**Hand-over after the visit to a facade cleaning contractor**

The contractor washes glass and cladding on tall buildings where lifts cannot stand and rope teams are slow. He wants a spray drone: a remotely flown aircraft fed with water and detergent through a hose from his pump on the ground. We expect to sell 120 a year. The works cost should stay below 9,000 euros each.

What he needs:

- Carry 13.8 kg of hose, water and hose drag. Take-off mass, all included, at most 40 kg.
- At least 20 minutes in the air per battery at that load. His chargers are for 14-cell, 51.8 V packs. Batteries are changed on site without tools.
- Water parts good for 200 bar. About 150 bar reaches the nozzle, where he wants at least 7.5 l/min in a flat strip at least 400 mm wide at 1 m. Allow 25 N of recoil.
- His ground hose ends in a 3/8 inch quick coupling. His spray tips have 1/4 inch quick plugs.
- The nozzle must work at least 0.5 m ahead of the nearest rotor tip.
- Water must stop if the aircraft loses power.
- Rotor span at most 2.7 m, tip to tip, for the fenced take-off area.
- In the van it gets 1.7 × 1.7 m of floor under a shelf 1.0 m high. Long spray parts may come off and lie beside it.
- Work in steady wind up to 10 m/s and in detergent spray, IP65.
- The pilot must be able to look along the wall to both sides and straight down while the spray stays on target, also in shaded courtyards. He also needs help in holding his distance from the glass.

How it flies, packs and sprays is open.

---

**Numbers that rule the design**

1. **Mass and loads.** 40 kg less 13.8 kg leaves 26.2 kg for the aircraft. My estimate is 29.2 kg, so I size everything for 43.0 kg, or 422 N. The hose pulls 136 N. Recoil of 25 N needs a lean of only atan(25/422) = 3.4°. A 2 g landing on two feet gives 29.2 × 9.81 × 2 / 2 = 286 N a foot.

**Lifting a hose for twenty minutes**

2. **Four 914 mm propellers on a 1,500 mm diagonal.** Neighbouring tips clear by 1,061 − 914 = 147 mm. Each rotor carries 105.5 N, so the air passes through it at 8.1 m/s and the ideal power is 422 × 8.1 = 3.4 kW. At 60% overall efficiency that is about 110 A.
   - 762 mm propellers need a fifth more power: 132 A of the pack's 138 A.
   - The 2.7 m span would admit 1,030 mm propellers with the same tip gap, but torque grows with diameter, from 4.85 to 5.5 N·m. Of the motor's 6.0 that would leave 9% in hand in place of 24%.

3. **Direct-drive outrunners.** An 18 mm stator is rated at 4.9 N·m, so 22 mm gives 4.9 × 22/18 = 6.0. Hover takes about 4.85 of it at 2,480 rpm. At 3,300 rpm it is 4.85 × (3,300/2,480)² = 8.6 of 8.7 N·m at peak, for about 190 N of thrust. Four rotors give 760/422 = 1.8 times the weight. The magnets turn the bell, and four screws take the torque from its neck to the hub, so the shaft carries thrust and bending but no drive torque. It runs in two 15 × 28 × 7 mm sealed bearings.

4. **A 46 Ah pack of 8.38 kg.** 46/110 h is 25 minutes to empty. The pack slides in from the rear, and two star knobs hold it.

**Arms that flight holds shut**

5. **Fold downward, 400 mm from the centre.** The pivot lies 42 mm under the tube's axis. Thrust makes 190 N × 0.341 m = 65 N·m and presses the joint faces together. If the arms folded upward, the latch, 81 mm from the pivot, would have to hold 0.8 kN in flight. Here it holds only the arm's weight on the ground: 6.9 N·m / 0.081 m = 85 N. Two disc springs squeeze friction washers for 8.5 N·m, which should keep an unlatched arm from dropping; whether they still do so wet and worn is to be tested.

   Folded, with the propellers turned across the arms, each blade plane stands 613 mm out and its tips reach 457 mm to each side. The square is √2 × (613 + 457) = 1,513 mm, or about 1.52 m with the blades' thickness.

6. **Carbon-epoxy tubes, 50 and 55 mm across with 1.5 mm walls.** At the outer root clamp, 190 N × 0.55 m = 104.5 N·m. Through the dowel holes that is 44 MPa, or 220 MPa with a concentration of 5, which lengthwise fibres can cause, against 600. Aluminium tubes of this size are no stiffer and add 0.75 kg. The tubes are stock sizes, cut and drilled by their supplier. Clear coat and epoxy on cut edges keep carbon off wet aluminium, and the rivets and dowels are stainless.

7. **Two flat plates in place of a moulded carbon body.** The cost aim decides this: 120 bodies a year would have to pay for layup tools. Routed 6061 plates, 3 mm below and 2 mm above, hold eight tube clamps. An arm's two clamps stand 70 mm apart: the inner takes 104.5/0.07 = 1.5 kN, and the outer that plus the thrust, 1.7 kN.

**Spraying ahead of the rotors**

8. **A fixed lance, aimed by turning the aircraft.** A driven nozzle would put motors into the spray at the end of a long lever; 0.2 kg there makes 3.4 N·m of nose weight. A short tip of his own sprays from just beyond the coupler, so the coupler's mouth sets the lance's length: it is 1,494 mm ahead of the centre and the front rotor tips reach 987 mm, which leaves 507 mm. A lance 160 mm shorter would leave 348. The long guarded nozzle sprays from 1,753 mm ahead. The lance slopes down 6°. The hose eye stands 63 mm behind the centre, and its 136 N gives 8.6 N·m against the lance's weight.

9. **Pressure stays in metal and rated hose.** Water enters by a swivel under the carrier, then passes a manifold, a normally shut valve, a short hose and a stainless pipe inside the carbon lance. The pipe is 6 mm outside and 4 mm inside, so 200 bar makes 20 × (9 + 4)/(9 − 4) = 52 MPa. The ground hose hangs from an eye bolt by a tether and weak link, not from its coupling. A 1.05 mm fan nozzle passes 8.5 l/min at 150 bar, and its 25° fan is 443 mm wide at 1 m.

10. **Tall, splayed legs.** Battery, carrier and lance hang below the frame, and the lowest water fitting clears the ground by 113 mm. Legs splayed 15° set the skids 659 mm apart. The height to the satellite puck is 884 mm. With the braces ignored, a foot's 286 N on 168 mm gives 48 N·m, or 75 MPa in the 30 × 1 mm leg. Two clamps tie the carrier to the braces, so a push on the lance goes into the landing gear.

**Seeing, sensing and staying dry**

11. **A camera that turns by itself.** It pans 90° each way, and tilts 90° down and 25° up. The lamp's housing stands beside it and blocks the view beyond about 60° to the left. The camera's pitch axis runs through its body, so only the 30 g lens is off balance: about 0.01 N·m against 0.1 rated. Panning has no weight to lift; bringing the camera and yoke to 90°/s in 0.1 s takes about 0.01 N·m, also against 0.1. A lamp lights the wall, and a forward radar measures the distance.

12. **Electronics under one sealed canopy.** Foam closes the rim and arm slots; glands and split grommets close the floor. A membrane vent lets the barometer follow outside pressure. Two 25 mm² leads rise from the battery, and each arm carries two power leads and one signal lead, with slack before the fold. The water hose loops round the outside of a rear leg, clear of the wiring.

**Making**

- Clamps, hinges, hubs and manifold: milled 6061, anodised. At 120 to 960 a year they need no tools of their own.
- Motor bases, bells and leg sockets: turned 6061. Shafts: turned stainless.
- Blades (480 of each hand), tee shells and root collars: injection-moulded PA6-GF30. Repetition pays for these tools.
- Canopy: thermoformed ASA, with walls leaning 3°. Carrier: moulded ASA with 1° of draft.
- Battery bay: laser-cut and bent 5052. Nose, camera yoke and lance head: printed PA12.
- Bought: carbon tubes, motor stators and magnets, motor controllers, battery, valve, swivel, tip coupler, pipes, camera and radar.

**Assembly and service**

1. Fit vent, clamp saddles, posts and power board to the lower plate.
2. Hang the battery bay, nose and camera under it.
3. Fit the landing gear, then the carrier; add valve, floor, lance and hose, and test them under pressure.
4. Build motors and arms, and lay the arms on their dowels, which set the motors upright.
5. Add caps, upper plate with flight controller, and canopy.
6. Check the motors' directions on a bench supply, fit the propellers, balance each rotor on its motor, slide in the battery.

Once the canopy and controller tray are off and its leads are freed, the power board lifts out through a hatch in the upper plate. The lance comes off after two pinch screws are loosened and the hose nut is unscrewed.

**Check against the brief**

- Payload 13.8 kg: lifted, with 1.8 times the weight in thrust. Motor torque has (6.0 − 4.85)/4.85 = 24% in hand, which a load centre 127 mm (0.24 × 530) off the middle would use up. The recoil, about 0.2 m below the centre of mass, acts like 25 × 0.2/422 = 12 mm. With 18 mm stators only 2%, or 11 mm, would be in hand, so the longer ones are worth their 0.5 kg. Continuous running while spraying is to be tested.
- Take-off mass 40 kg: **missed**, about 43.0 kg. Within 40 kg, 10.8 kg is left for the hose. Tall legs and aluminium plates cost part of this. Carbon plates, which cost more, and shorter legs save only about 0.8 kg, so other parts must shed 2.2 kg and what the changes still to come add. If that falls short, can he manage with less hose?
- 20 minutes: met on paper, 25 to empty; to be tested.
- 51.8 V chargers: met, 14 cells. Battery change without tools: met, by two star knobs.
- 200 bar: bought pressure parts are rated at 250 or more. The thinnest made wall, between the nozzle stem's threads, takes 20 × (37 + 23.7)/(37 − 23.7) = 91 MPa against a yield of about 200; the assembly is to be pressure-tested.
- Flow and strip: met, 8.5 l/min against 7.5 and 443 mm against 400. Recoil: met, 25 N is balanced by a lean of 3.4° and carried along the lance.
- Quick couplings: met, 3/8 inch plug at the inlet and 1/4 inch coupler at the tip.
- Nozzle ahead of tips: met, 766 mm with the long guarded nozzle fitted, and at least 507 mm with a short tip of his own, if the lance is clamped as drawn. Only 7 mm is to spare and nothing sets its depth yet, so it needs a stop.
- Water stops without power: met, the valve is normally shut.
- Span: met, 2.41 m of 2.7. Van: met, 1.52 m square of 1.7 and 0.88 m high of 1.0, with the lance off and the propellers tied across their arms.
- Wind of 10 m/s: to be tested in a rotor endurance run, because blade necks and shafts bend once a turn. The lean and torque that hold the aircraft in place against it have still to be worked out.
- IP65: planned under the canopy and in the rated bought units, to be tested; **not met by the motors**, which are open and rely on bearing lips and varnish. Bay, nose and carrier are open and drain. The battery and its socket, the potted motor controllers, gimbal motors, aerials and identification module sit outside the canopy, so each is ordered to IP65, the socket when mated. The motors need potted windings and covered bearings; resin may trap heat, so a trial must show how much torque it leaves.
- View down and to the right: met, though the radar's lead, a brace, the carrier and the lance cross part of the picture straight down. View to the left: **missed**, the lamp's housing blocks it beyond about 60°, and the aircraft must turn to see further. The lamp's housing must move down, clear of that view, as the battery bay stands right behind it; a holder that also clears the lance's clamps has still to be worked out. Light: not shown for the views sideways and down, as the lamp is fixed and points ahead; the camera must prove itself in shade, or get a lamp that turns with it. Distance holding: to be tested.
- Cost: not costed; it must be added up against the 9,000 euros before release. Flat plates and stock tubes serve it; injection moulds for eight different pieces weigh against it.

Risks and trade-offs:

- The arms' first bending mode is estimated at 25 to 34 Hz, close to the rotors' 34 to 41 Hz, so every rotor is finely balanced. The two meet at 34 Hz, so the mode must be worked out with hinges and clamps, and the arms' stiffness changed until it keeps clear. A run-up test must still show whether the arms shake.
- All rotors at peak draw about 272 A against an assumed 276 A for 10 s. The flight controller already caps the current there; the battery's maker must confirm that rating, or the cap must come down.
- One screw holds bell and propeller on each shaft, and is renewed whenever it has been out. Bearing drag on a loose round shaft could unscrew it, so a 2 mm dowel keys the shaft to the bell. Two wedge-locking washers under the screw's head tighten it if it starts to turn back.
- Nothing stops a rotor turning on a folded arm. A switch on each inner hinge, pressed by the latched hook, must block starting until every arm is locked, but never stop a motor in flight. Its seat and a sealed way for its lead have still to be worked out.
- Four rotors leave no spare if one fails. A parachute must be added, and the ground fenced off against falls too low for it to open. Its size, mass and place have still to be worked out.

**Overweight, open to spray, not yet safe to fly**

The model below has no latch switches, parachute, lance stop or sealed motors, and its lamp still stands in the camera's view. These, the unconfirmed battery rating, the arms' bending mode, the unknown cost and the mass hold up its release.

design.py (build123d, millimetres) builds the pieces and their assembly, and ends with product, the parts list, where each made piece names the folder of its shop programs. Its other words: bodies: what moves as one, the first standing still; joins: how the copies of a body hold; joints: a tree, each at 0 in the pose drawn; stops: copies that meet at the end of a range; springs: their two ends; cables: drawn only; order: each copy with the way it comes from, and how far; show: about six seconds of the product at work; carries: the load of its use; yearly: how many are made in a year; spec: the ratings, loads, sizes and flows of such a product; drives: what moves each axis; tools: tool points with their payload; balances: it walks, flies, swims or balances. Part 1 of 5:

FILE: design.py
"""Hose-fed facade cleaning quadcopter. The lance points to -y; an arm's own frame has X outward, Z up and its origin on the tube's axis."""

import math
from functools import cache
from typing import NamedTuple

from build123d import *


# ---- Layout
MOTOR_R = 750
ARM_Z = 690
ARM_ANGLES = (45, 135, 225, 315)
ROTOR_ANGLES = (-36, 49, -27, -70)
FOLD_R = 400
TUBE_WALL, GEAR_WALL = 1.5, 1  # arms and lance; landing gear and pillars
GLUE_GAP, PRINT_PLAY = 0.1, 0.2  # on the diameter
SLIT, LEAD_IN = 2, 0.5

# ---- Centre frame
CLAMP_H, CLAMP_W, CLAMP_T, CLAMP_GAP, CLAMP_SCREW_Y = 32, 68, 8, 0.15, 29.5
DOWEL_D, DOWEL_L = 4, 10
CLAMP_RS = (130, 200)
LOWER_T, UPPER_T = 3, 2
LOWER_TOP, UPPER_Z = ARM_Z - CLAMP_H, ARM_Z + CLAMP_H
LOWER_Z, UPPER_TOP = LOWER_TOP - LOWER_T, UPPER_Z + UPPER_T
LOWER_HALF, UPPER_HALF, ARM_FACE_MORE = 197, 193, 20  # to a side; an arm's face lies further out
POST_OUT, POST_ASIDE, POST_W, POST_BACK = 187, 100, 8, 5
POST_SCREW_ZS = (17, 47)
GROMMET_HOLE, GROMMET_BORE, GROMMET_D, GROMMET_LIP, GROMMET_PANEL, GROMMET_SEAT = 20.2, 15, 25, 2, 2, 27
LEAD_XY = [(-16, -56), (16, -56)]
LEAD_D, LEAD_HOLE, THIN_LEAD_D, THIN_LEAD_PITCH = 10, 16.5, 3, 5
HARNESS_XY, CAMERA_XY, NOSE_LEAD_XY = (-50, -73), (-80, -156), (30, -130)
GROMMET_XY = [HARNESS_XY, CAMERA_XY, NOSE_LEAD_XY]
VENT_XY, VENT_HOLE = (0, 110), 32.5  # in the shelter between plate and battery
VENT_THREAD, VENT_STUD_L, VENT_BORE, VENT_HEX, VENT_CAP, VENT_NUT = 32, 10, 26, (41, 4), (40, 8, 2), (36, 4)  # M32x1.5
BOARD_HALF, BOARD_CUT, BOARD_T, BOARD_LIFT = 65, 14, 2.4, 10
BOARD_HOLES = [(-57, 0), (57, 0), (0, -57), (0, 57)]
BOARD_Z = LOWER_TOP + BOARD_LIFT
BOARD_TOP = BOARD_Z + BOARD_T
MOTOR_PLUG_R, SIGNAL_PLUG_R, MOTOR_PLUG_PITCH = 62, 76, 11
BOARD_PLUGS = {"valve": (-24, -42), "radar": (-12, -42), "camera": (0, -42), "lamp": (12, -42), "module": (24, -42), "pitch": (-24, -32), "pan": (-12, -32),
               "radio": (-56, 12), "reserve": (-17, 57), "controller": (17, 57)}
PLUG_SOCKET = (12, 6, 4)  # a unit's keyed socket: wide, high and standing out
CONTROLLER = (56, 80, 20)
CONTROLLER_PAD_T = 5
RADIO, RADIO_XY, RADIO_SCREW_Y = (44, 62, 16), (-111, 0), 22
HATCH, WINDOW, WINDOW_OUT, DRIVER_HOLE = (140, 160), (40, 100), 154, 8  # the power board lifts out through the hatch
TRAY, TRAY_SCREWS = (172, 84), [(i * 79, j * 32) for i in (-1, 1) for j in (-1, 1)]
TRAY_TOP = UPPER_TOP + UPPER_T

# ---- Canopy and satellite antenna
CANOPY_HALF, CANOPY_RIM_Z, CANOPY_EAVE_Z, CANOPY_TOP_Z = 202, 648, 742, 812
CANOPY_DRAFT, CANOPY_CORNER, CANOPY_WALL, CROWN_HALF = 3, 14, 1.6, 34
CHIN_Z, CHIN_HALF, CHIN_STEP = 628, 104, 2
BROW_Z, BROW_HALF, BROW_SLOPE = 760, 96, 28
PANEL_Z, PANEL_TOP, PANEL_HALF, PANEL_DEPTH, PANEL_RAMP = 664, 762, 86, 2.6, 30
DISH_X, DISH_Z, DISH_LEAN, DISH_R = 140, 785, 25, 900
EAVE_RISE, CROWN_RUN = 26, 86  # how far the roof's curve keeps the wall's and the crown's direction
ARM_SLOT_W = 58
ARM_SLOT_Z = ARM_Z + ARM_SLOT_W / 2
SCOOP_X, SCOOP_Z, SCOOP_R, SCOOP_L = 185, 789, 26, 80
SEAL_W, SEAL_H, ARM_SEAL_T, HOLDER_T, HOLDER_SLIT, FOAM_SQUEEZE, FOAM_GRIP = 4.3, 5, 8, 6, 0.5, 0.26, 1.5
STALK_SEAL, RUBBER_SQUEEZE = (20, 40, 1.5), 0.2
STALK_Z = CANOPY_TOP_Z + STALK_SEAL[2] * (1 - RUBBER_SQUEEZE)
STALK_H, STALK_D, STALK_FOOT_D, STALK_BORE = 31, 22, 44, 9
STALK_SCREW_R, STALK_SCREW_ANGLES, STALK_WASHER_T, PUCK_PILOT = 7.8, (90, 225, 315), 2, 2  # uneven, so that the compass fits one way only
PUCK_D, PUCK_H, PUCK_SEAM_Z, PUCK_BASE_D, PUCK_BASE_H = 115, 30, 13, 104, 12

# ---- Arms
INNER_D, OUTER_D, INNER_START, OUTER_END = 50, 55, 115, 802
COLLAR_R, COLLAR_L, COLLAR_D, COLLAR_FLANGE_D, COLLAR_FLANGE_T, COLLAR_RIVET_X = 223, 62, 55, 90, 7, 40
RIVET_D, BIG_RIVET_D, RIVET_PLAY = 4, 4.8, 0.1
HINGE_IN_L, HINGE_IN_D, HINGE_IN_FLOOR, HINGE_RIVET_XS = 46, 55, 5, (-34, -19)
HINGE_OUT_L, HINGE_OUT_D, HINGE_OUT_FLOOR, HINGE_OUT_RIVET_X = 82, 59, 6, 57
HINGE_WAY, HINGE_BLEND, RIB_BLEND = 47, 6.5, 8.5  # the cables' way
PIVOT_X, PIVOT_Z, PIVOT_D, PIVOT_L, BUSH_D, BUSH_L = 9, -42, 8, 30, 10, 16
FRICTION_WASHER, DISC_SPRING, DISC_FITTED = (10.2, 18, 1.5), (8.2, 16, 0.9), 0.09  # DIN 2093 A 16, whose cone is 0.35 high when free
TONGUE_W, FORK_W, FORK_L, FORK_FLOOR_X, FORK_ROOF_Z, FORK_CORNER = 14, 29.5, 26, 19, -29.6, 3.2
FORK_GAP = TONGUE_W + 2 * FRICTION_WASHER[2]
PINCH_XS, PINCH_Z, PINCH_W = (44, 70), -38, 14
LATCH_X, CATCH_X, LATCH_Z, LATCH_PIN_D, EARS_W, EARS_GAP, EARS_TOP = 42, -11, 39, 5, 24, 14.6, 45
CATCH_FLOOR_Z, LATCH_FLOOR_Z, LEVER_W, LEVER_TOP, LEVER_TAIL, LATCH_OPEN = 33, 32, 14, 13, 68, 10
LEVER_WINDOWS, LEVER_WINDOW_D = [(-14, 4), (11, 5)], 8
HOOK_PLAY, HOOK_UNDERCUT = 0.15, 4  # the arm's weight draws the hook in
SPRING_X, SPRING_D, SPRING_WIRE, SPRING_Z, SPRING_FITTED, SPRING_FREE, SPRING_COILS = 70, 11, 1.4, 30, 18, 22.5, 5
MOUNT_HALF, MOUNT_W, MOUNT_TOP, MOUNT_PAD_T, MOUNT_KEEL_W, MOUNT_KEEL_Z, MOUNT_PINCH_Z = 52, 59, 32, 3, 14, -44, -37.5
MOUNT_XS, MOUNT_DIP_Z = (-32, 0, 32), -34
MOUNT_POCKET, MOUNT_POCKET_Z, MOUNT_DRAIN_D, MOUNT_DRAIN_X = (76, 55, 10), 9, 4, 16
MOUNT_SPIGOT_H, MOUNT_DOWEL_D, MOUNT_DOWEL_L, MOUNT_DOWEL_PROUD = 1, 3, 6, 2
ESC_L, ESC_TOP, ESC_W, ESC_EAR_T, ESC_SCREW_Y, ESC_SCREW_Z = 56, 66, 52, 4, 23.5, 24
ARM_LEADS = [(5, 5.5, 6), (5, -5.5, 6), (3, 0, -4)]  # plus, minus and signal: diameter and place in the tube
ESC_LEAD_R, ESC_LEAD_HOLE, PHASE_Z = 668, 22, 46

# ---- Motors; heights count from the top of the mount
PEDESTAL_D, PEDESTAL_WALL, PEDESTAL_H, PHASE_HOLE, PHASE_LEAD_D = 88, 2, 30, 20, 4.5
MOTOR_SCREWS = [(i * 13, j * 36) for i in (-1, 1) for j in (-1, 1)]
BASE_SPIGOT_Z, BASE_TOP, BASE_POST_D, BASE_WINDOW_R, BASE_WINDOW_D = 28, 34.5, 33, 29.5, 18
STATOR_D, STATOR_BORE, STATOR_Z, STATOR_H, STATOR_TEETH, WINDING = 100, 31, 58, 22, 24, 4
STATOR_YOKE, STATOR_TOOTH, STATOR_SHOE, STATOR_COIL, STATOR_SPOKE = (70, 77), 3.6, (1.2, 9), (9, 8.4), 3
MAGNET_BORE, MAGNET_D, MAGNET_Z, MAGNET_H, MAGNET_POLES = 101, 109, 57, 24, 28
SHAFT_D, BEARING_D, BEARING_W, INNER_RING_D, BEARING_ZS, WAVE_H = 15, 28, 7, 19.2, (29, 83), 1.4
SHAFT_COLLAR_D, SHAFT_TIP_D, SHAFT_WAIST_D, SHAFT_WAIST_ZS, RETAINER_D, RETAINER_T = 18, 10, 14, (38, 81), 19, 3
KEY_DOWEL_D, KEY_DOWEL_L, KEY_DOWEL_R = 2, 6, 7  # keys the shaft's collar to the bell
BELL_D, BELL_RIM_D, BELL_RIM_H, BELL_Z, BELL_ROOF_Z, BELL_TOP, BELL_VENTS, BELL_NOTCHES = 111, 117, 6, 38, 94, 97, 6, 12
NECK_D, HUB_Z, HUB_SCREW_R = 28, 120, 9.5

# ---- Propellers
HUB_L, HUB_W, HUB_T, HUB_CAP_T, HUB_BOSS_D, HUB_EDGE = 114, 34, 4.5, 4.5, 30, 2
BLADE_PIVOT_R, BLADE_ROOT_D, BLADE_ROOT_T, BLADE_WASHER_T = 40, 30, 9, 1.6
BLADE_BACK, BLADE_FORWARD = 128, 129  # where a folding blade meets the hub
HUB_GAP = BLADE_ROOT_T + 2 * BLADE_WASHER_T
HUB_CAP_Z = HUB_Z + HUB_T + HUB_GAP
BLADE_Z = HUB_Z + HUB_T + HUB_GAP / 2
SHAFT_TOP = HUB_CAP_Z - 0.7
BLADE_SKIN, BLADE_RIM, BLADE_BOSS_D, BLADE_RIB_Y, BLADE_RIB_W, BLADE_CORED_ROWS = 4, 2.4, 14, 5.2, 3, 4  # the root is cored out from below and ribbed
BLADE_RAMP_XS = (17, 42)  # the ribs leave the root level with its lower face, and rise into the neck without a step
# The chords' middles lie almost level, so that the blade's pull of 2.1 kN at 3,300 rpm cancels most of the lift's bending.
BLADE_ROWS = [  # from the pivot, chord in plan, pitch angle, thickness, place and height of the chord's middle
    (7, 24, 0, 8.4, 0, 0), (22, 31, 3, 8.4, 0, 0), (40, 38, 11, 8, -2, 0), (62, 52, 24, 6, -8, -1), (95, 70, 28, 4.6, -15, -2), (140, 68, 23, 4.4, -14, -1.5),
    (195, 59, 18, 4.1, -10, -1), (255, 49, 15, 3.6, -7, -0.5), (315, 40, 12, 3, -4, 0), (365, 32, 11, 2.6, -3, 0), (398, 24, 10, 2.3, -3, 0), (417, 14, 9.5, 2, -5, 0)]

# ---- Landing gear
LEG_D, LEG_TOP_XY, LEG_SPLAY, LEG_TURN = 30, (165, 78), 15, 12
SKID_D, SKID_HALF, SLEEVE_D, SLEEVE_L, SLEEVE_END = 30, 408, 56, 215, 12
SKID_Z = SLEEVE_D / 2
BRACE_D, BRACE_Z, BRACE_GAP = 25, 287, 24
SOCKET_D, SOCKET_FLOOR, SOCKET_L, SOCKET_SCREW_R, SOCKET_BOLT_Z = 34, 18, 62, 10, -44
TEE_WALL, TEE_HALF, TEE_H, TEE_FLOOR, TEE_GAP, TEE_EAR_T, TEE_EAR_D, TEE_SCREW_Y, BRACE_CUP_L = 3.4, 28, 72, 19, 0.4, 4, 11, 24, 72
PEG_D, PEG_L = 5, 3  # a peg in each skid shell keeps the skid from sliding and turning
LEG_LENGTH = (LOWER_Z - SKID_Z) / math.cos(math.radians(LEG_SPLAY))
LEG_WAY = Vector(0, 0, -1).rotate(Axis.Y, -LEG_SPLAY).rotate(Axis.Z, LEG_TURN)  # down the leg at +x, +y
LEG_TOP = Vector(*LEG_TOP_XY, LOWER_Z)
LEG_FOOT = LEG_TOP + LEG_WAY * LEG_LENGTH
LEG_KNEE = LEG_TOP + LEG_WAY * ((BRACE_Z - LOWER_Z) / LEG_WAY.Z)
CORNERS = [(1, 1), (1, -1), (-1, 1), (-1, -1)]

# ---- Battery bay
BAY_HALF, BAY_Z, BAY_FRONT, BAY_REAR, BAY_T, BAY_BEND, BAY_TAB, BAY_RELIEF = 120, 463, -88, 165, 1.5, 1.5, 26, 9
BAY_TABS = [(-45, 45), (100, 136)]
BAY_SCREWS = [(i * (BAY_HALF + 16), y) for i in (-1, 1) for y in (-30, 30)] + [(i * (BAY_HALF + 16), 106) for i in (-1, 1)]
BAY_WINDOW, BAY_WINDOW_Y = (160, 90, 12), 102
FLARE_ANGLE, FLARE_L, FLARE_HALF, FLARE_ZS = 30, 11, 100, (482, 626)
BAY_VENT, BAY_VENT_YS, BAY_VENT_Z = (16, 110), (-35, -10, 15, 40, 65, 125), 550
BAY_RIVET_Y, BAY_RIVET_ZS, KNOB_Y, KNOB_Z, KNOB_SLOT = -74, (485, 620), 95, 520, (7.5, 10.5)
FRONT_T, FRONT_FLANGE, FRONT_ZS = 1.5, 24, (469, 644)
BATTERY_YS, BATTERY_H, BATTERY_RAIL, BATTERY_PLAY, BATTERY_EDGE = (-45, 160), 160, 8, 0.5, 4
STOP_W, STOP_ZS = 16, (505, 585)
SOCKET_BLOCK, SOCKET_BLOCK_Z, SOCKET_SCREW_X, SOCKET_FACE_Y = (66, 52), 545, 22, -47
SOCKET_NOSE, SOCKET_NOSE_L, SOCKET_TAPER_L, SOCKET_BOSS_D, SOCKET_FLOAT = (52, 22), 24, 4, 7, 1
CONTACT_D, CONTACT_SLEEVE_D, CONTACT_SUNK, GASKET_W, GASKET_T = 8, 13, 6, 5, 3

# ---- Nose, lamp and camera
NOSE_XS, NOSE_FRONT, NOSE_BACK, NOSE_BROW_Z, NOSE_STEP, NOSE_WALL, NOSE_CHIN_R = (-8, 112), -194, -91, 590, 5, 2, 45
NOSE_SCREWS = [(1, -100), (103, -150), (1, -183), (84, -183)]
LAMP_X, LAMP_Z, LAMP_D, LAMP_GLASS_D, LAMP_BEZEL_T, LAMP_BODY_D, LAMP_SCREW_R, LAMP_FOOT_T = 54, 500, 84, 68, 20, 56, 37.5, 4
NOSE_SEAM_X, NOSE_LUG_Y, NOSE_LUG_ZS, NOSE_LUG = 18, -176, (606, 628), (16, 10)
BEACON, BEACON_Z = (60, 14, 36), 620
CAMERA_Z, CAMERA, LENS_D = 538, (76, 70, 88), 48
YOKE_IN, YOKE_T, YOKE_W, YOKE_ROOF, YOKE_TOP, POD_D, POD_T, POD_SCREW_R = 39.5, 6.5, 24, 61, 70, 44, 17, 16
COLUMN_D, COLUMN_ZS, COLUMN_WALL, PAN_D, PAN_RANGE, PITCH_SHAFT_D = 60, (89, 115), 2.5, 46, 90, 8
DAMPER_D, DAMPER_H, DAMPER_R, PAN_DECK_T = 12, 12, 20, 3  # 12 N/mm in all: the gimbal sways at 26 Hz, a third of the blades' beat
PAN_SPLIT_Z, PAN_BORE, PAN_STATOR_SCREW_R, PAN_ROTOR_SCREW_R = 84, 12, 13, 17

# ---- Carrier
CARRIER_HALF, CARRIER_BOTTOM, CARRIER_TOP, CARRIER_WALL, CARRIER_DRAFT, CARRIER_REBATE, RIB_TOP = (85, 80), 180, 354, 2.5, 1, 20, 271
DECK_T, TROUGH_W, TROUGH_T, FLOOR_Z, FLOOR_T, LEDGE_T = 3, 58, 4, 196, 3, 3.5
FLOOR_SCREWS, FLOOR_WINDOW, FLOOR_WINDOW_XY = [(i * 76, j * 71) for i, j in CORNERS], (38, 66, 10), (48, -24)
PILLAR_XY, PILLAR_D, PILLAR_RING_H = [(i * 48, j * 32) for i, j in CORNERS], 22, 2.5
PILLAR_FLANGE_T, PILLAR_SPIGOT_L, PILLAR_PLAY = 1.5, 4, 0.3
AERIAL_Y, AERIAL_Z, AERIAL, AERIAL_NECK = 25, 332, (52, 44, 56), 48
RADAR, RADAR_X, RADAR_Z, RADAR_SCREW_XY, RADAR_FOOT_T = (48, 62, 44), 50, 330, [(-6, 13), (6, -13)], 7
BRACE_CLAMP_T, BRACE_TAIL_T, BRACE_LUG_W, BRACE_PINCH_Y, BRACE_SCREW_XS = 12, 6, 16, 21, (25, 37)
GLAND_Y, GLAND_Z, DECK_HOLE_XY = 38, 250, (-47, -61)
MANIFOLD_W, MANIFOLD_H, MANIFOLD_SCREW, WATER_Z, WATER_BORE = 34, 38, 13, 226, 6
EYE_Y, EYE_RING, EYE_H, VALVE_SLOT_W = 63, (20, 36), 36, 24
G14, G14_PITCH, G14_L = 13.16, 1.337, 12  # ISO 228 G1/4, stud to ISO 1179
G18, G18_PITCH, G18_L = 9.73, 0.907, 8  # ISO 228 G1/8
VALVE_NECK, VALVE_BODY, VALVE_L, SWIVEL_D, SWIVEL_L, INLET_Z = 9, 44, 73, 28, 84, 130
HOSE_D, HOSE_END_L, HOSE_Y, HOSE_OUT, HOSE_BENDS, ELBOW_TURN = 13, 42, 194, 335, [60, 100, 90], 14

# ---- Lance; distances count forward from where it crosses y = 0
LANCE_Z, LANCE_SLOPE = 342, 6
STOCK_D, STOCK_S, LANCE_D, LANCE_S = 34, (-120, 300), 30, (220, 1250)
LANCE_CLAMP_S, LANCE_CLAMP_T, LANCE_CLAMP_W, LANCE_CLAMP_FOOT, LANCE_SCREW_X, LANCE_PINCH_Z, LANCE_SLIT = (-56, 56), 12, 46, 27, 17, 28, 3.2
BUTT_T, BUTT_D = 10, STOCK_D - 0.4  # it passes through the clamps, so that the lance comes off for transport
BUTT_BORE, BUTT_FLOOR = 25, 4
FERRULE_D, FERRULE_L = 39, 26
HEAD_S, HEAD_SLEEVE_L, HEAD_SLEEVE_D, HEAD_L, HEAD_SECTION = 1165, 95, 40, 250, (54, 48)
HEAD_RIB_ZS, HEAD_RIB_W, HEAD_RIB_H, HEAD_WALL, HEAD_END = (0, 22, 44, 66, 88), 8, 2.5, 2, 5
PIPE_D, PIPE_BORE, PIPE_HEX, PIPE_HEX_L, BACK_NUT_T = 6, 4, 14, 14, 5
COUPLER_S, COUPLER_L, COUPLER_D = HEAD_S + HEAD_L, 88, 40
PLUG_D, PLUG_L, PLUG_GROOVE_D = 11.7, 24, 9.6  # 1/4 inch quick plug
ORIFICE_D, FAN_SLOT = 1.05, (2.5, 50)  # 8.5 l/min at 150 bar, 440 wide at 1 m; the V slot's depth and angle
RED_D, RED_L, GUARD_L, GUARD_D, GUARD_THREAD = 36, 32, 232, 45, 14
NOZZLE_S = COUPLER_S + COUPLER_L

# ---- Standard sizes
PITCH = {3: 0.5, 4: 0.7, 5: 0.8, 6: 1, GUARD_THREAD: 1.5, G18: G18_PITCH, G14: G14_PITCH}
CLEAR = {3: 3.4, 4: 4.5, 5: 5.5, 6: 6.6}
KEY = {3: 2.5, 4: 3, 5: 4, 6: 5}
CAP_HEAD = {3: 5.5, 4: 7, 5: 8.5, 6: 10}
NYLOC = {4: (7, 3.2, 5), 6: (10, 5.2, 7)}
CLINCH = {4: (7.9, 2, 5.4), 6: (11, 4, 8.7)}
TAPPING = {2.9: (5.5, 2.2, 2.3), 4.2: (8, 3.2, 3.3)}  # head across, head high, pilot
M6_WASHER, LARGE_M6_WASHER, LARGE_M5_WASHER, LARGE_M4_WASHER = (6.4, 12, 1.6), (6.4, 18, 1.6), (5.3, 15, 1), (4.3, 12, 1)
LOCK_WASHER = (5.4, 9, 2.2)  # M5, a pair with wedges between
RIVET_NUT_HOLE, RIVET_NUT_HEAD, RIVET_NUT_T, RIVET_NUT_DEEP = 6, 9, 1, 8.7  # M4
BONDED_SEAL, BONDED_LIP_BORE, BONDED_LIP = (16.2, 20.57, 2.03), 13.74, 0.3  # G1/4
X, Y, Z = Vector(1, 0, 0), Vector(0, 1, 0), Vector(0, 0, 1)
LOW = (Align.CENTER, Align.CENTER, Align.MIN)


class Drilling(NamedTuple):
    """A hole from its mouth along way. With thread, d is the thread's diameter and depth the tap drill's; lead is the chamfer at its mouth."""

    at: tuple
    way: Vector
    d: float
    depth: float
    through: bool = True
    thread: float = 0
    reamed: bool = False
    lead: float = 0

    @property
    def core(self):
        return round((self.d - PITCH[self.d]) * 10 + 0.01) / 10 if self.thread else self.d


def tapped(at, way, d, length, through=False):
    return Drilling(at, way, d, length if through else round(length + 3 * PITCH[d], 1), through, length)


def seat(at, way, across=None):
    """The place whose Z points along way."""
    return Location(Plane(at, x_dir=across, z_dir=way))


def rod(at, way, d, length):
    return Solid.make_cylinder(d / 2, length, Plane(at, z_dir=way))


def block(xs, ys, zs):
    return Solid.make_box(xs[1] - xs[0], ys[1] - ys[0], zs[1] - zs[0], Plane((xs[0], ys[0], zs[0])))


def both(half):
    return -half, half


def lead_in(at, way, d, lead=LEAD_IN):
    """The cone that a chamfer takes from a bore's mouth."""
    return Solid.make_cone(d / 2 + lead, d / 2 - lead, 2 * lead, Plane(at, z_dir=way))


def drill(holes):
    """Cuts the holes into the part that is being built."""
    add([rod(h.at, h.way, h.core, h.depth) for h in holes], mode=Mode.SUBTRACT)
    if threads := [rod(h.at, h.way, h.d, h.thread) for h in holes if h.thread]:
        add(threads, mode=Mode.SUBTRACT)
    if mouths := [lead_in(h.at, h.way, h.d, h.lead) for h in holes if h.lead]:
        add(mouths, mode=Mode.SUBTRACT)


def polar(r, angle):
    return r * math.cos(math.radians(angle)), r * math.sin(math.radians(angle))


def ring_of(r, count, start=0):
    return [polar(r, start + 360 * k / count) for k in range(count)]


def outline(corners, plane=Plane.XY):
    """A face through corners (u, v) or (u, v, radius)."""
    points, arcs = [Vector(c[0], c[1]) for c in corners], []
    for k, (p, corner) in enumerate(zip(points, corners)):
        back, on = (points[k - 1] - p).normalized(), (points[(k + 1) % len(points)] - p).normalized()
        r, half = (corner[2] if len(corner) > 2 else 0), math.radians(back.get_angle(on)) / 2
        middle = p + (back + on).normalized() * (r / math.sin(half) - r) if r else p
        arcs.append((p + back * (r / math.tan(half)), middle, p + on * (r / math.tan(half))))
    edges = []
    for (a, m, b), following in zip(arcs, arcs[1:] + arcs[:1]):
        if (a - b).length > 1e-6:
            edges.append(Edge.make_three_point_arc(a, m, b))
        if (following[0] - b).length > 1e-6:
            edges.append(Edge.make_line(b, following[0]))
    face = Face(Wire(edges))
    return plane * (face if face.normal_at().Z > 0 else -face)


def mirrored(half):
    """A whole outline from its half at positive u."""
    return [*half, *((-u, *rest) for u, *rest in reversed(half))]


def turned(profile):
    """A piece turned about Z from its (r, z) outline."""
    with BuildPart() as piece:
        revolve(outline(profile, Plane.XZ), Axis.Z)
    return piece.part


def octagon(half, diagonal, r):
    side = diagonal * math.sqrt(2) - half
    return mirrored([(side, -half, r), (half, -side, r), (half, side, r), (side, half, r)])


def tube(d, length, holes=(), wall=TUBE_WALL):
    with BuildPart() as piece:
        with BuildSketch():
            Circle(d / 2)
            Circle(d / 2 - wall, mode=Mode.SUBTRACT)
        extrude(amount=length)
        if holes:
            drill(holes)
    return piece.part


# ---- Standard parts


@cache
def cap_screw(d, length):
    with BuildPart() as screw:
        add(turned([(0, -length), (0.4 * d, -length), (d / 2, 0.1 * d - length), (d / 2, 0), (CAP_HEAD[d] / 2, 0), (CAP_HEAD[d] / 2, d), (0, d)]))
        with BuildSketch(Plane.XY.offset(d)):
            RegularPolygon(KEY[d] / 2, 6, major_radius=False)
        extrude(amount=-0.55 * d, mode=Mode.SUBTRACT)
    return screw.part


@cache
def button_screw(d, length):
    with BuildPart() as screw:
        add(turned([(0, -length), (0.4 * d, -length), (d / 2, 0.1 * d - length), (d / 2, 0), (0.95 * d, 0), (0.95 * d, 0.1 * d), (0.75 * d, 0.38 * d), (0.42 * d, 0.55 * d), (0, 0.55 * d)]))
        with BuildSketch(Plane.XY.offset(0.55 * d)):
            RegularPolygon(KEY.get(d - 1, 2) / 2, 6, major_radius=False)
        extrude(amount=-0.35 * d, mode=Mode.SUBTRACT)
    return screw.part


@cache
def tapping_screw(d, length):
    across, high, _ = TAPPING[d]
    with BuildPart() as screw:
        add(turned([(0, -length), (0.1 * d, -length), (d / 2, 0.8 * d - length), (d / 2, 0), (across / 2, 0), (across / 2, high / 2), (across / 3, high), (0, high)]))
        with BuildSketch(Plane.XY.offset(high)):
            Rectangle(d, d / 5)
            Rectangle(d / 5, d)
        extrude(amount=-high / 2, mode=Mode.SUBTRACT)
    return screw.part


@cache
def shoulder_screw(length):
    """ISO 7379, 8 mm shoulder and M6 thread; the shoulder's end lies on z = 0."""
    with BuildPart() as screw:
        add(turned([(0, -11), (2.4, -11), (3, -10.4), (3, -2.6), (2.3, -2.6), (2.3, 0), (3.99, 0), (3.99, length), (6.5, length), (6.5, length + 5.5), (0, length + 5.5)]))
        with BuildSketch(Plane.XY.offset(length + 5.5)):
            RegularPolygon(2, 6, major_radius=False)
        extrude(amount=-3.3, mode=Mode.SUBTRACT)
    return screw.part


@cache
def hexagon(flats, high, bore, collar=0):
    with BuildPart() as nut:
        with BuildSketch():
            RegularPolygon(flats / 2, 6, major_radius=False)
        extrude(amount=high)
        if collar:
            Cylinder(0.46 * flats, collar, align=LOW)
        Hole(bore / 2)
    return nut.part


def lock_nut(d):
    flats, high, whole = NYLOC[d]
    return hexagon(flats, high, d, whole)


def clinch_nut(d):
    across, high, shank = CLINCH[d]
    return turned([(d / 2, -0.9), (shank / 2, -0.9), (shank / 2, 0), (across / 2, 0), (across / 2, high), (d / 2, high)])


def annulus(bore, d, high):
    return turned([(bore / 2, 0), (d / 2, 0), (d / 2, high), (bore / 2, high)])


def blind_rivet(d, grip):
    """As set, with the broken mandrel in it."""
    return turned([(0, -grip - d), (0.54 * d, -grip - d), (0.72 * d, -grip - 0.3 * d), (d / 2, -grip), (d / 2, 0), (1.05 * d, 0), (1.05 * d, 0.15 * d), (0.7 * d, 0.36 * d), (0.3 * d, 0.42 * d), (0.3 * d, 0.13 * d), (0, 0.13 * d)])


def make_rivet_nut():
    """As set in the carrier's wall, whose face lies on z = 0."""
    body, head, behind = RIVET_NUT_HOLE / 2, RIVET_NUT_HEAD / 2, -CARRIER_WALL
    return turned([(2.35, RIVET_NUT_T), (head, RIVET_NUT_T), (head, 0), (body, 0), (body, behind), (4, behind), (4, behind - 1.2), (body, behind - 1.2),
                   (body, -RIVET_NUT_DEEP), (2, -RIVET_NUT_DEEP), (2, 4.5 - RIVET_NUT_DEEP), (2.35, 4.5 - RIVET_NUT_DEEP)])


@cache
def grommet(bore=GROMMET_BORE):
    """The panel reaches down from z = 0."""
    hole, rim, low, r = GROMMET_HOLE / 2 - 0.1, GROMMET_D / 2, -GROMMET_PANEL - GROMMET_LIP, 0.4 * GROMMET_LIP
    return turned([(bore / 2, low), (rim, low, r), (rim, -GROMMET_PANEL, r), (hole, -GROMMET_PANEL), (hole, 0), (rim, 0, r), (rim, GROMMET_LIP, r), (bore / 2, GROMMET_LIP)])


FOUR_WAYS = [(i * THIN_LEAD_PITCH / 2, j * THIN_LEAD_PITCH / 2) for i, j in CORNERS]
TWO_WAYS = [(x, 0) for x in both(THIN_LEAD_PITCH / 2)]


def lead_seal(ways):  # its slits are shut and not drawn
    """A split grommet that closes round each lead, behind its plug."""
    with BuildPart() as seal:
        add(grommet(0))
        drill([Drilling((*xy, GROMMET_LIP), -Z, THIN_LEAD_D, GROMMET_PANEL + 2 * GROMMET_LIP) for xy in ways])
    return seal.part


def make_standoff():
    with BuildPart() as standoff:
        add(turned([(1.5, 0), (2.8, 0), (3.25, 0.44), (3.25, BOARD_LIFT - 0.44), (2.8, BOARD_LIFT), (1.5, BOARD_LIFT)]))
        with BuildSketch():
            RegularPolygon(2.75, 6, major_radius=False, rotation=30)
        extrude(amount=BOARD_LIFT, mode=Mode.INTERSECT)
    return standoff.part


def dowel(d, length):
    r, end = d / 2, d / 10
    return turned([(0, 0), (r - end, 0), (r, end), (r, length - end), (r - end, length), (0, length)])


def make_disc_spring():
    """As fitted, with its outer edge on z = 0."""
    bore, rim, thick = DISC_SPRING[0] / 2, DISC_SPRING[1] / 2, DISC_SPRING[2]
    return turned([(bore, DISC_FITTED), (rim, 0), (rim, thick), (bore, thick + DISC_FITTED)])


def make_eye_bolt():
    """M6, DIN 580."""
    wire = (EYE_RING[1] - EYE_RING[0]) / 4
    with BuildPart() as bolt:
        add(turned([(0, -13), (2.4, -13), (3, -12.4), (3, 0), (10, 0), (10, 2.7), (2.2, 6), (0, 6)]))
        with Locations(Location((0, 0, EYE_H - EYE_RING[1] / 2 + 0.1), (90, 0, 0))):
            Torus(EYE_RING[1] / 2 - wire, wire)
    return bolt.part


def flanged_bush(bore, d, length, flange):
    inner, r, end = bore / 2, d / 2, 1 - length
    return turned([(inner, end), (r - 0.46, end), (r, end + 0.8), (r, 0), (flange / 2, 0), (flange / 2, 1, 0.2), (inner + 0.3, 1), (inner, 0.7)])


def make_wave_washer():
    """At its working height; it is 3.4 high when free, and suits any 28 mm seat."""
    sheet, wave = 0.3, (WAVE_H - 0.3) / 2
    rims = [Edge.make_spline([(*polar(r, a), wave + wave * math.cos(math.radians(3 * a))) for a in range(0, 360, 10)], periodic=True) for r in (11.5, 13.8)]
    with BuildPart() as washer:
        extrude(Face.make_surface_from_curves(*rims), amount=sheet, dir=Z)
    return washer.part


def make_bonded_lip():
    bore, web, high = BONDED_LIP_BORE / 2, BONDED_SEAL[0] / 2 - 0.01, BONDED_SEAL[2]
    half = [(bore, 0.3 * high), (bore + 0.3, -BONDED_LIP), (bore + 0.6, -BONDED_LIP), (web, 0)]
    return turned(half + [(r, high - z) for r, z in reversed(half)])


def make_battery_knob():
    with BuildPart() as knob:
        with BuildSketch(Plane.XY.offset(10)):
            Circle(16)
            with PolarLocations(18.5, 7):
                Circle(5, mode=Mode.SUBTRACT)
        extrude(amount=11)
        add([rod((0, 0, 0), Z, 12, 10), rod((0, 0, 0), -Z, 6, 12)])
    return knob.part


def gland(bore):
    with BuildPart() as piece:
        add(hexagon(19, 4, bore))
        add(turned([(bore / 2, -8), (8, -8), (8, 6), (10.5, 6), (10.5, 25, 4), (bore / 2, 25)]))
    return piece.part


def make_canopy_vent():  # its O-ring and membrane aren't drawn
    """Passes air but no water, so that the barometer under the sealed canopy reads the outside pressure. A cap shields the membrane, and drains through the windows in its side."""
    d, high, wall = VENT_CAP
    foot, top = VENT_HEX[1], VENT_HEX[1] + high
    with BuildPart() as vent:
        add(hexagon(*VENT_HEX, VENT_BORE))
        add(Pos(0, 0, -VENT_STUD_L) * annulus(VENT_BORE, VENT_THREAD, VENT_STUD_L))
        add(turned([(d / 2 - wall, foot), (d / 2, foot), (d / 2, top, wall), (0, top), (0, top - wall), (d / 2 - wall, top - wall)]))
        with BuildSketch(Plane.XY.offset(top - 2 * wall)):
            with PolarLocations(d / 2, 6):
                Rectangle(3 * wall, 10)
        extrude(amount=wall, mode=Mode.SUBTRACT)
    return vent.part


# ---- Centre frame

ARMS = [Pos(0, 0, ARM_Z) * Rot(0, 0, a) for a in ARM_ANGLES]
CLAMPS = [arm * Pos(r, 0, 0) for arm in ARMS for r in CLAMP_RS]
CLAMP_XY = [tuple((clamp * Pos(0, y, 0)).position)[:2] for clamp in CLAMPS for y in both(CLAMP_SCREW_Y)]
POSTS = [Rot(0, 0, a) * Pos(POST_OUT, y, LOWER_TOP) for a in (0, 90, 180, 270) for y in both(POST_ASIDE)]
POST_XY = [tuple(post.position)[:2] for post in POSTS]
LEG_AZIMUTHS = [math.degrees(math.atan2(j * LEG_WAY.Y, i * LEG_WAY.X)) for i, j in CORNERS]
LEG_SCREWS = [(i * LEG_TOP.X + x, j * LEG_TOP.Y + y) for (i, j), a in zip(CORNERS, LEG_AZIMUTHS) for x, y in ring_of(SOCKET_SCREW_R, 3, a)]
DAMPER_XY = ring_of(DAMPER_R, 3, 30)
COLUMN_SCREWS = [(CAMERA_XY[0] + x, CAMERA_XY[1] + y) for x, y in DAMPER_XY]
RADIO_SCREWS = [(RADIO_XY[0], RADIO_XY[1] + y) for y in both(RADIO_SCREW_Y)]
LOWER_HOLES = [Drilling((*xy, LOWER_T), -Z, d, LOWER_T)
               for d, spots in ((CLEAR[3], BOARD_HOLES + COLUMN_SCREWS), (CLEAR[4], CLAMP_XY + POST_XY + BAY_SCREWS + NOSE_SCREWS), (CLEAR[5], LEG_SCREWS), (LEAD_HOLE, LEAD_XY), (VENT_HOLE, [VENT_XY])) for xy in spots]
GROMMET_SEATS = [Drilling((*xy, LOWER_T), -Z, GROMMET_SEAT, LOWER_T - GROMMET_PANEL, False) for xy in GROMMET_XY]
UPPER_HOLES = [Drilling((*xy, UPPER_T), -Z, d, UPPER_T) for d, spots in ((CLEAR[3], RADIO_SCREWS), (CLEAR[4], CLAMP_XY + POST_XY + TRAY_SCREWS), (DRIVER_HOLE, NOSE_SCREWS + COLUMN_SCREWS)) for xy in spots]
TRAY_HOLES = [Drilling((*xy, UPPER_T), -Z, CLEAR[4], UPPER_T) for xy in TRAY_SCREWS]
LOWER_OUTLINE = octagon(LOWER_HALF, LOWER_HALF + ARM_FACE_MORE, 10)


def make_lower_plate():
    with BuildPart() as plate:
        extrude(outline(LOWER_OUTLINE), LOWER_T)
        add([rod((*xy, 0), Z, GROMMET_HOLE, LOWER_T) for xy in GROMMET_XY], mode=Mode.SUBTRACT)
        drill(LOWER_HOLES + GROMMET_SEATS)
    return plate.part


def make_upper_plate():
    with BuildPart() as plate:
        extrude(outline(octagon(UPPER_HALF, UPPER_HALF + ARM_FACE_MORE, 10)), UPPER_T)
        with BuildSketch():
            RectangleRounded(*HATCH, 12)
            with PolarLocations(WINDOW_OUT, 4):
                RectangleRounded(*WINDOW, 12)
        extrude(amount=UPPER_T, mode=Mode.SUBTRACT)
        drill(UPPER_HOLES)
    return plate.part


def make_controller_tray():
    with BuildPart() as tray:
        with BuildSketch():
            RectangleRounded(*TRAY, 8)
            with GridLocations(102, 0, 2, 1):
                RectangleRounded(30, 52, 8, mode=Mode.SUBTRACT)
        extrude(amount=UPPER_T)
        drill(TRAY_HOLES)
    return tray.part


SADDLE_HOLES = [tapped((0, y, z), way, 4, 12) for y in both(CLAMP_SCREW_Y) for z, way in ((CLAMP_GAP, Z), (CLAMP_H, -Z))]
CAP_HOLES = [Drilling((0, y, CLAMP_H), -Z, CLEAR[4], CLAMP_H - CLAMP_GAP) for y in both(CLAMP_SCREW_Y)]
DOWEL_HOLE = Drilling((0, 0, CLAMP_H), -Z, DOWEL_D - 0.02, CLAMP_H - INNER_D / 2 + 0.2, reamed=True, lead=LEAD_IN)


def root_clamp(holes):
    """Half of an upright tube clamp; the tube's axis is X. Its dowel stands through the tube's wall: it sets the motor upright and takes the arm's bending as a push along the tube."""
    with BuildPart() as half:
        extrude(outline(mirrored([(CLAMP_W / 2, CLAMP_GAP, 1), (CLAMP_W / 2, CLAMP_H, 1)]), Plane.YZ), CLAMP_T / 2, both=True)
        Cylinder(INNER_D / 2, CLAMP_T, rotation=(0, 90, 0), mode=Mode.SUBTRACT)
        drill([*holes, DOWEL_HOLE])
    return half.part


def make_root_saddle():
    return root_clamp(SADDLE_HOLES)


def make_root_cap():
    return root_clamp(CAP_HOLES)


CANOPY_NORMAL = X.rotate(Axis.Y, -CANOPY_DRAFT)


def canopy_half(z, inset=0):
    """From the centre to a side wall at height z, inset under its outer face."""
    return CANOPY_HALF - (z - CANOPY_RIM_Z) * math.tan(math.radians(CANOPY_DRAFT)) - inset / CANOPY_NORMAL.X


def post_face(z):
    return canopy_half(LOWER_TOP + z, CANOPY_WALL) - POST_OUT


POST_H = 2 * CLAMP_H
POST_HOLES = [tapped((0, 0, 0), Z, 4, 9), tapped((0, 0, POST_H), -Z, 4, 9), *(tapped((post_face(z), 0, z), -CANOPY_NORMAL, 4, post_face(z) + POST_BACK + 0.3, True) for z in POST_SCREW_ZS)]
CANOPY_SCREWS = [post * seat(Vector(post_face(z), 0, z) + CANOPY_NORMAL * CANOPY_WALL, CANOPY_NORMAL) for post in POSTS for z in POST_SCREW_ZS]
CANOPY_HOLES = [Drilling(s.position, -s.z_axis.direction, CLEAR[4], CANOPY_WALL + 0.3) for s in CANOPY_SCREWS]
STALK_SCREWS = [polar(STALK_SCREW_R, a) for a in STALK_SCREW_ANGLES]


def stalk_holes(top, depth):
    return [Drilling((0, 0, top), -Z, STALK_BORE, depth), *(Drilling((*xy, top), -Z, 3.2, depth) for xy in STALK_SCREWS)]


CANOPY_HOLES += stalk_holes(CANOPY_TOP_Z, CANOPY_WALL)


def make_frame_post():
    with BuildPart() as post:
        extrude(outline([(-POST_BACK, 0), (post_face(0), 0), (post_face(POST_H), POST_H), (-POST_BACK, POST_H)], Plane.XZ), POST_W / 2, both=True)
        drill([h._replace(at=Vector(h.at) - h.way * 0.5, depth=h.depth + 0.5, thread=h.thread + 0.5) for h in POST_HOLES])
    return post.part


@cache
def canopy_body(inset, bottom):
    """Eight leaning walls on a stepped skirt, under a domed roof with a brow in front; a sunk panel, a scoop and a dish in each side. All inset under the outer face."""
    eave = canopy_half(CANOPY_EAVE_Z)
    start = Vector(eave, 0, CANOPY_EAVE_Z)
    roof = Edge.make_bezier(start, start + Z.rotate(Axis.Y, -CANOPY_DRAFT) * EAVE_RISE, (CROWN_HALF + CROWN_RUN, 0, CANOPY_TOP_Z - 2), (CROWN_HALF, 0, CANOPY_TOP_Z))

    def wall(z, out=0):
        half = canopy_half(z, inset) + out
        return outline(octagon(half, half + ARM_FACE_MORE, CANOPY_CORNER - inset + out), Plane.XY.offset(z))

    def brow(z, half, front):
        return outline(mirrored([(half - inset, -front, 8 - inset), (half + 30 - inset, -40, 8 - inset)]), Plane.XY.offset(z))

    def panel(z, rise=0):
        face = canopy_half(z, PANEL_DEPTH + inset)
        half = PANEL_HALF + inset * math.tan(math.radians(PANEL_RAMP / 2)) + (z - PANEL_Z) * math.tan(math.radians(CANOPY_DRAFT))
        out = half + 12 / math.tan(math.radians(PANEL_RAMP))
        return outline([(face + rise, -half), (face + rise + 12, -out), (face + rise + 12, out), (face + rise, half)], Plane.XY.offset(z))

    rings = [wall(CANOPY_EAVE_Z)]
    for k in range(1, 11):
        t = (k / 10) ** 1.5
        way = roof.tangent_at(t)
        p = roof.position_at(t) + Vector(-way.Z, 0, way.X) * inset
        share = min(p.X / (eave - inset), 1)
        rings.append(outline(octagon(p.X, p.X + ARM_FACE_MORE * share, (CANOPY_CORNER - inset + 110 * (1 - share) ** 0.7) * share), Plane.XY.offset(p.Z)))
    with BuildPart() as body:
        step = CANOPY_RIM_Z - 1 - inset / 3
        loft([wall(bottom, CHIN_STEP), wall(step - 3, CHIN_STEP), wall(step), rings[0]], ruled=True)
        loft(rings)
        crease, run = BROW_Z - 0.6 * inset, 50
        front = canopy_half(crease, inset) - 0.3
        loft([brow(CANOPY_EAVE_Z - 4, BROW_HALF, canopy_half(CANOPY_EAVE_Z - 4, inset) - 0.3), brow(crease, BROW_HALF - 6, front),
              brow(crease + run * math.tan(math.radians(BROW_SLOPE)), BROW_HALF - 50, front - run)], ruled=True)
        sill = PANEL_Z - inset * math.tan(math.radians(PANEL_RAMP / 2))
        sunk = Solid.make_loft([face.outer_wire() for face in (panel(sill - 10, 10 * math.tan(math.radians(PANEL_RAMP))), panel(sill), panel(PANEL_TOP))], True)
        dish = Pos(DISH_X, 0, DISH_Z) * Rot(0, DISH_LEAN, 0) * Pos(0, 0, DISH_R) * Rot(90, 0, 90) * Solid.make_sphere(DISH_R + inset)
        for cut in (sunk, dish):
            add([cut, Rot(0, 0, 180) * cut], mode=Mode.SUBTRACT)
        r = SCOOP_R + inset
        scoop = turned([(0, -SCOOP_L / 2 - r), (r, -SCOOP_L / 2 - r, r - 0.01), (r, SCOOP_L / 2 + r, r - 0.01), (0, SCOOP_L / 2 + r)])
        add([seat((x, 0, SCOOP_Z), Y, Z) * scoop for x in both(SCOOP_X)], mode=Mode.SUBTRACT)
    return body.part


def chin_plan():
    """The part of the skirt that isn't trimmed off."""
    return block(both(CHIN_HALF), (-2 * CANOPY_HALF, 0), (CHIN_Z - 1, CANOPY_RIM_Z))


def make_canopy():
    with BuildPart() as canopy:
        add(canopy_body(0, CHIN_Z))
        add(canopy_body(CANOPY_WALL, CHIN_Z - 5), mode=Mode.SUBTRACT)
        add(block(both(2 * CANOPY_HALF), both(2 * CANOPY_HALF), (CHIN_Z - 1, CANOPY_RIM_Z)) - chin_plan(), mode=Mode.SUBTRACT)
        add([Rot(0, 0, a) * block((CLAMP_RS[1], COLLAR_R + 5), both(ARM_SLOT_W / 2), (CANOPY_RIM_Z - 1, ARM_SLOT_Z)) for a in ARM_ANGLES], mode=Mode.SUBTRACT)
        drill(CANOPY_HOLES)
    return canopy.part


def make_canopy_seal():
    with BuildPart() as seal:
        half = LOWER_HALF + SEAL_W
        extrude(outline(octagon(half, half + ARM_FACE_MORE, LOWER_OUTLINE[0][2] + SEAL_W)) - outline(LOWER_OUTLINE), SEAL_H)
    return seal.part


ARM_SEAL_HALF, ARM_SEAL_FOOT = (round(INNER_D / 2 + (gap - INNER_D / 2) / (1 - FOAM_SQUEEZE), 1) for gap in (ARM_SLOT_W / 2, CLAMP_H))
ARM_SEAL_OUTLINE = mirrored([(ARM_SEAL_HALF, -ARM_SEAL_FOOT, 4), (ARM_SEAL_HALF, ARM_SEAL_HALF, 1)])
ARM_SEAL_BORE, HOLDER_D = INNER_D - FOAM_GRIP, INNER_D - 2 * TUBE_WALL + FOAM_GRIP

def make_arm_seal():
    """Fills an arm's slot behind the collar; the slot's edges and the lower plate squeeze it against the tube."""
    with BuildPart() as seal:
        extrude(outline(ARM_SEAL_OUTLINE), ARM_SEAL_T)
        Cylinder(ARM_SEAL_BORE / 2, ARM_SEAL_T, align=LOW, mode=Mode.SUBTRACT)
    return seal.part


def make_lead_holder():
    """Seals an arm's three leads in the tube's mouth. Each is laid in through a slit, which the tube squeezes shut."""
    with BuildPart() as holder:
        with BuildSketch():
            Circle(HOLDER_D / 2)
            for d, y, z in ARM_LEADS:
                with Locations(Pos(y, z) * Rot(0, 0, math.degrees(math.atan2(z, y)))):
                    Circle(d / 2, mode=Mode.SUBTRACT)
                    Rectangle(HOLDER_D, HOLDER_SLIT, align=(Align.MIN, Align.CENTER), mode=Mode.SUBTRACT)
        extrude(amount=HOLDER_T)
    return holder.part


STALK_PROFILE = [(STALK_FOOT_D / 2, 0), (STALK_FOOT_D / 2, 3), (STALK_D / 2, 7, 2), (STALK_D / 2, STALK_H - LEAD_IN), (STALK_D / 2 - LEAD_IN, STALK_H)]
PUCK_HOLES = [tapped((*xy, PUCK_PILOT), Z, 3, 6) for xy in STALK_SCREWS]


def make_stalk():
    with BuildPart() as stalk:
        add(turned([(0, 0), *STALK_PROFILE, (0, STALK_H)]))
        drill(stalk_holes(STALK_H, STALK_H))
    return stalk.part


def make_stalk_washer():
    with BuildPart() as washer:
        Cylinder(STALK_SEAL[1] / 2, STALK_WASHER_T, align=LOW)
        drill(stalk_holes(STALK_WASHER_T, STALK_WASHER_T))
    return washer.part


def make_puck_base():  # the O-ring in its pilot isn't drawn
    pilot = STALK_D / 2 + 0.1
    with BuildPart() as base:
        add(turned([(0, PUCK_PILOT), (pilot, PUCK_PILOT), (pilot, 0), (16, 0), (26, 6), (PUCK_BASE_D / 2, 8), (PUCK_BASE_D / 2, PUCK_BASE_H), (0, PUCK_BASE_H)]))
        add([rod((*xy, 4), Z, 8, 6) for xy in ring_of(46, 4, 45)])
        drill(PUCK_HOLES)
    return base.part


def make_puck():
    r = PUCK_D / 2
    return turned([(0, 0), (r, 0, 4), (r, PUCK_SEAM_Z - 0.8), (r - 0.8, PUCK_SEAM_Z), (r, PUCK_SEAM_Z + 0.8), (r, PUCK_H - 4, 8), (30, PUCK_H, 60), (0, PUCK_H)])


def make_power_board():
    with BuildPart() as board:
        extrude(outline(octagon(BOARD_HALF, (2 * BOARD_HALF - BOARD_CUT) / math.sqrt(2), 0)), BOARD_T)
        drill([Drilling((*xy, 0), Z, 3.2, BOARD_T) for xy in BOARD_HOLES])
    return board.part


def add_sockets(places):
    """Gives the unit that is being built a shrouded socket with a key at each place."""
    wide, high, out = PLUG_SOCKET
    add([place * block(both(wide / 2), both(high / 2), (-1, out)) for place in places])
    mouth = block(both(wide / 2 - 1), both(high / 2 - 1), (0, out)) - block((wide / 2 - 3, wide / 2), (high / 2 - 2, high / 2), (0, out))
    add([place * mouth for place in places], mode=Mode.SUBTRACT)


def case(size, edge, holes=(), sockets=()):
    """The case of a bought unit, standing on z = 0."""
    with BuildPart() as unit:
        with BuildSketch():
            RectangleRounded(size[0], size[1], 2 * edge)
        extrude(amount=size[2])
        chamfer(unit.edges().group_by(Axis.Z)[-1], edge)
        if holes:
            drill(holes)
        if sockets:
            add_sockets(sockets)
    return unit.part


RADIO_HOLES = [tapped((0, y, 0), Z, 3, 8) for y in both(RADIO_SCREW_Y)]
CONTROLLER_SOCKETS = {"controller": seat((BOARD_PLUGS["controller"][0], CONTROLLER[1] / 2, CONTROLLER[2] / 2), Y, X), "reserve": seat((BOARD_PLUGS["reserve"][0], CONTROLLER[1] / 2, CONTROLLER[2] / 2), Y, X),
                      "radio": seat((-CONTROLLER[0] / 2, 0, CONTROLLER[2] / 2), -X, Y), "satellite": seat((0, 24, CONTROLLER[2]), Z, X)}
RADIO_SOCKETS = {"supply": seat((0, RADIO[1] / 2, RADIO[2] / 2), Y, X), "controller": seat((RADIO[0] / 2, 0, RADIO[2] / 2), X, Y), "video": seat((-RADIO[0] / 2, -10, RADIO[2] / 2), -X, Y),
                 **{f"aerial {i}": seat((8 * i, -RADIO[1] / 2, RADIO[2] / 2), -Y, X) for i in (-1, 1)}}


def make_controller_pad():
    with BuildPart() as pad:
        with BuildSketch():
            RectangleRounded(CONTROLLER[0], CONTROLLER[1], 4)
            RectangleRounded(CONTROLLER[0] - 24, CONTROLLER[1] - 24, 4, mode=Mode.SUBTRACT)
        extrude(amount=CONTROLLER_PAD_T)
    return pad.part


# ---- Arms

RIVET_HOLE, BIG_RIVET_HOLE = RIVET_D + RIVET_PLAY, BIG_RIVET_D + RIVET_PLAY
OUTER_START = FOLD_R + HINGE_OUT_FLOOR
INNER_L, OUTER_L = FOLD_R - HINGE_IN_FLOOR - INNER_START, OUTER_END - OUTER_START
INNER_HOLES = [Drilling((0, INNER_D / 2, r - INNER_START), -Y, RIVET_HOLE, INNER_D) for r in (COLLAR_R + COLLAR_RIVET_X, *(FOLD_R + x for x in HINGE_RIVET_XS))]
INNER_HOLES += [Drilling((INNER_D / 2, 0, r - INNER_START), -X, RIVET_HOLE, INNER_D) for r in CLAMP_RS]  # for the clamps' dowels
OUTER_HOLES = [Drilling((0, OUTER_D / 2, r - OUTER_START), -Y, d, OUTER_D) for d, r in ((RIVET_HOLE, FOLD_R + HINGE_OUT_RIVET_X), *((BIG_RIVET_HOLE, MOTOR_R + x) for x in MOUNT_XS))]
OUTER_LEAD_HOLE = Drilling((-OUTER_D / 2, 0, ESC_LEAD_R - OUTER_START), X, ESC_LEAD_HOLE, 8)
COLLAR_HOLES = [Drilling((0, COLLAR_D / 2, COLLAR_RIVET_X), -Y, RIVET_HOLE, COLLAR_D)]


def make_inner_tube():
    return tube(INNER_D, INNER_L, INNER_HOLES)


def make_outer_tube():
    return tube(OUTER_D, OUTER_L, [*OUTER_HOLES, OUTER_LEAD_HOLE])


def collar_profile():
    flange, sleeve, t = COLLAR_FLANGE_D / 2, COLLAR_D / 2, COLLAR_FLANGE_T
    return [(flange, 0), (flange - 0.2, t, 3), (sleeve + 5, t + 1, 1), (sleeve + 4, t + 11, 2), (sleeve + 0.2, t + 13, 1), (sleeve - 0.2, COLLAR_L - 1.5), (sleeve - 1.7, COLLAR_L)]


def collar_hollow():
    bore, flange, sleeve, t = (INNER_D + GLUE_GAP) / 2, COLLAR_FLANGE_D / 2, COLLAR_D / 2, COLLAR_FLANGE_T
    return [(bore, COLLAR_L), (bore + 0.45, t + 10, 2), (sleeve + 1.8, t + 9, 1), (sleeve + 2.6, t - 1.5, 3), (flange - 2.7, t - 2.4, 1), (flange - 2.5, 0)]


def make_root_collar():
    with BuildPart() as collar:
        add(turned([*collar_profile(), *collar_hollow()]))
        drill(COLLAR_HOLES)
    return collar.part


def sleeve_section(d, keel_w, keel_z):
    """A hinge half from its end: a ring with a rib for the latch above and a keel for the pivot below."""
    with BuildSketch() as section:
        Circle(d / 2)
        Rectangle(EARS_W, EARS_TOP, align=(Align.CENTER, Align.MIN))
        Rectangle(keel_w, -keel_z, align=(Align.CENTER, Align.MAX))
        fillet([v for v in section.vertices() if abs(math.hypot(v.X, v.Y) - d / 2) < 0.01 and abs(v.Y) > 1], RIB_BLEND)
    return Plane.YZ * section.sketch


HEEL_Z = PIVOT_Z - (FORK_FLOOR_X - PIVOT_X)  # the fork's floor lands here when the arm hangs
TONGUE_END = FORK_FLOOR_X - 0.5
LATCH_PIN_HOLE = LATCH_PIN_D - 0.02
INNER_HINGE_HOLES = [Drilling((PIVOT_X, TONGUE_W / 2, PIVOT_Z), -Y, BUSH_D, TONGUE_W, reamed=True, lead=LEAD_IN),
                     Drilling((CATCH_X, EARS_W / 2, LATCH_Z), -Y, LATCH_PIN_HOLE, EARS_W, reamed=True, lead=LEAD_IN)]
HINGE_RIVET_HOLES = [Drilling((x, HINGE_IN_D / 2, 0), -Y, RIVET_HOLE, HINGE_IN_D) for x in HINGE_RIVET_XS]


def make_inner_hinge():
    r, tongue_top = HINGE_IN_D / 2 + 0.5, PIVOT_Z + 9
    side = [(-HINGE_IN_L, -r), (-24, -r, HINGE_BLEND), (-3, HEEL_Z, 3), (TONGUE_END, HEEL_Z, 9.5), (TONGUE_END, tongue_top, 9), (0, tongue_top),
            (0, EARS_TOP, 4), (-19, EARS_TOP, 4), (-28, r, HINGE_BLEND), (-HINGE_IN_L, r)]
    with BuildPart() as hinge:
        extrude(sleeve_section(HINGE_IN_D, TONGUE_W, HEEL_Z), HINGE_IN_L, both=True)
        extrude(outline(side, Plane.XZ), HINGE_IN_D, both=True, mode=Mode.INTERSECT)
        add([rod((-HINGE_IN_L, 0, 0), X, HINGE_WAY, HINGE_IN_L), rod((-HINGE_IN_FLOOR, 0, 0), -X, INNER_D + GLUE_GAP, HINGE_IN_L)], mode=Mode.SUBTRACT)
        add(lead_in((-HINGE_IN_L, 0, 0), X, INNER_D + GLUE_GAP), mode=Mode.SUBTRACT)
        add(block((-HINGE_IN_L, 1), both(EARS_GAP / 2), (CATCH_FLOOR_Z, EARS_TOP + 1)), mode=Mode.SUBTRACT)
        drill(INNER_HINGE_HOLES + HINGE_RIVET_HOLES)
    return hinge.part


def pinch_holes(x, z, width, d):
    """Clear on the +y side of a slit, tapped on the other."""
    return [Drilling((x, width / 2, z), -Y, CLEAR[d], width / 2, False), tapped((x, width / 2, z), -Y, d, width, True)]
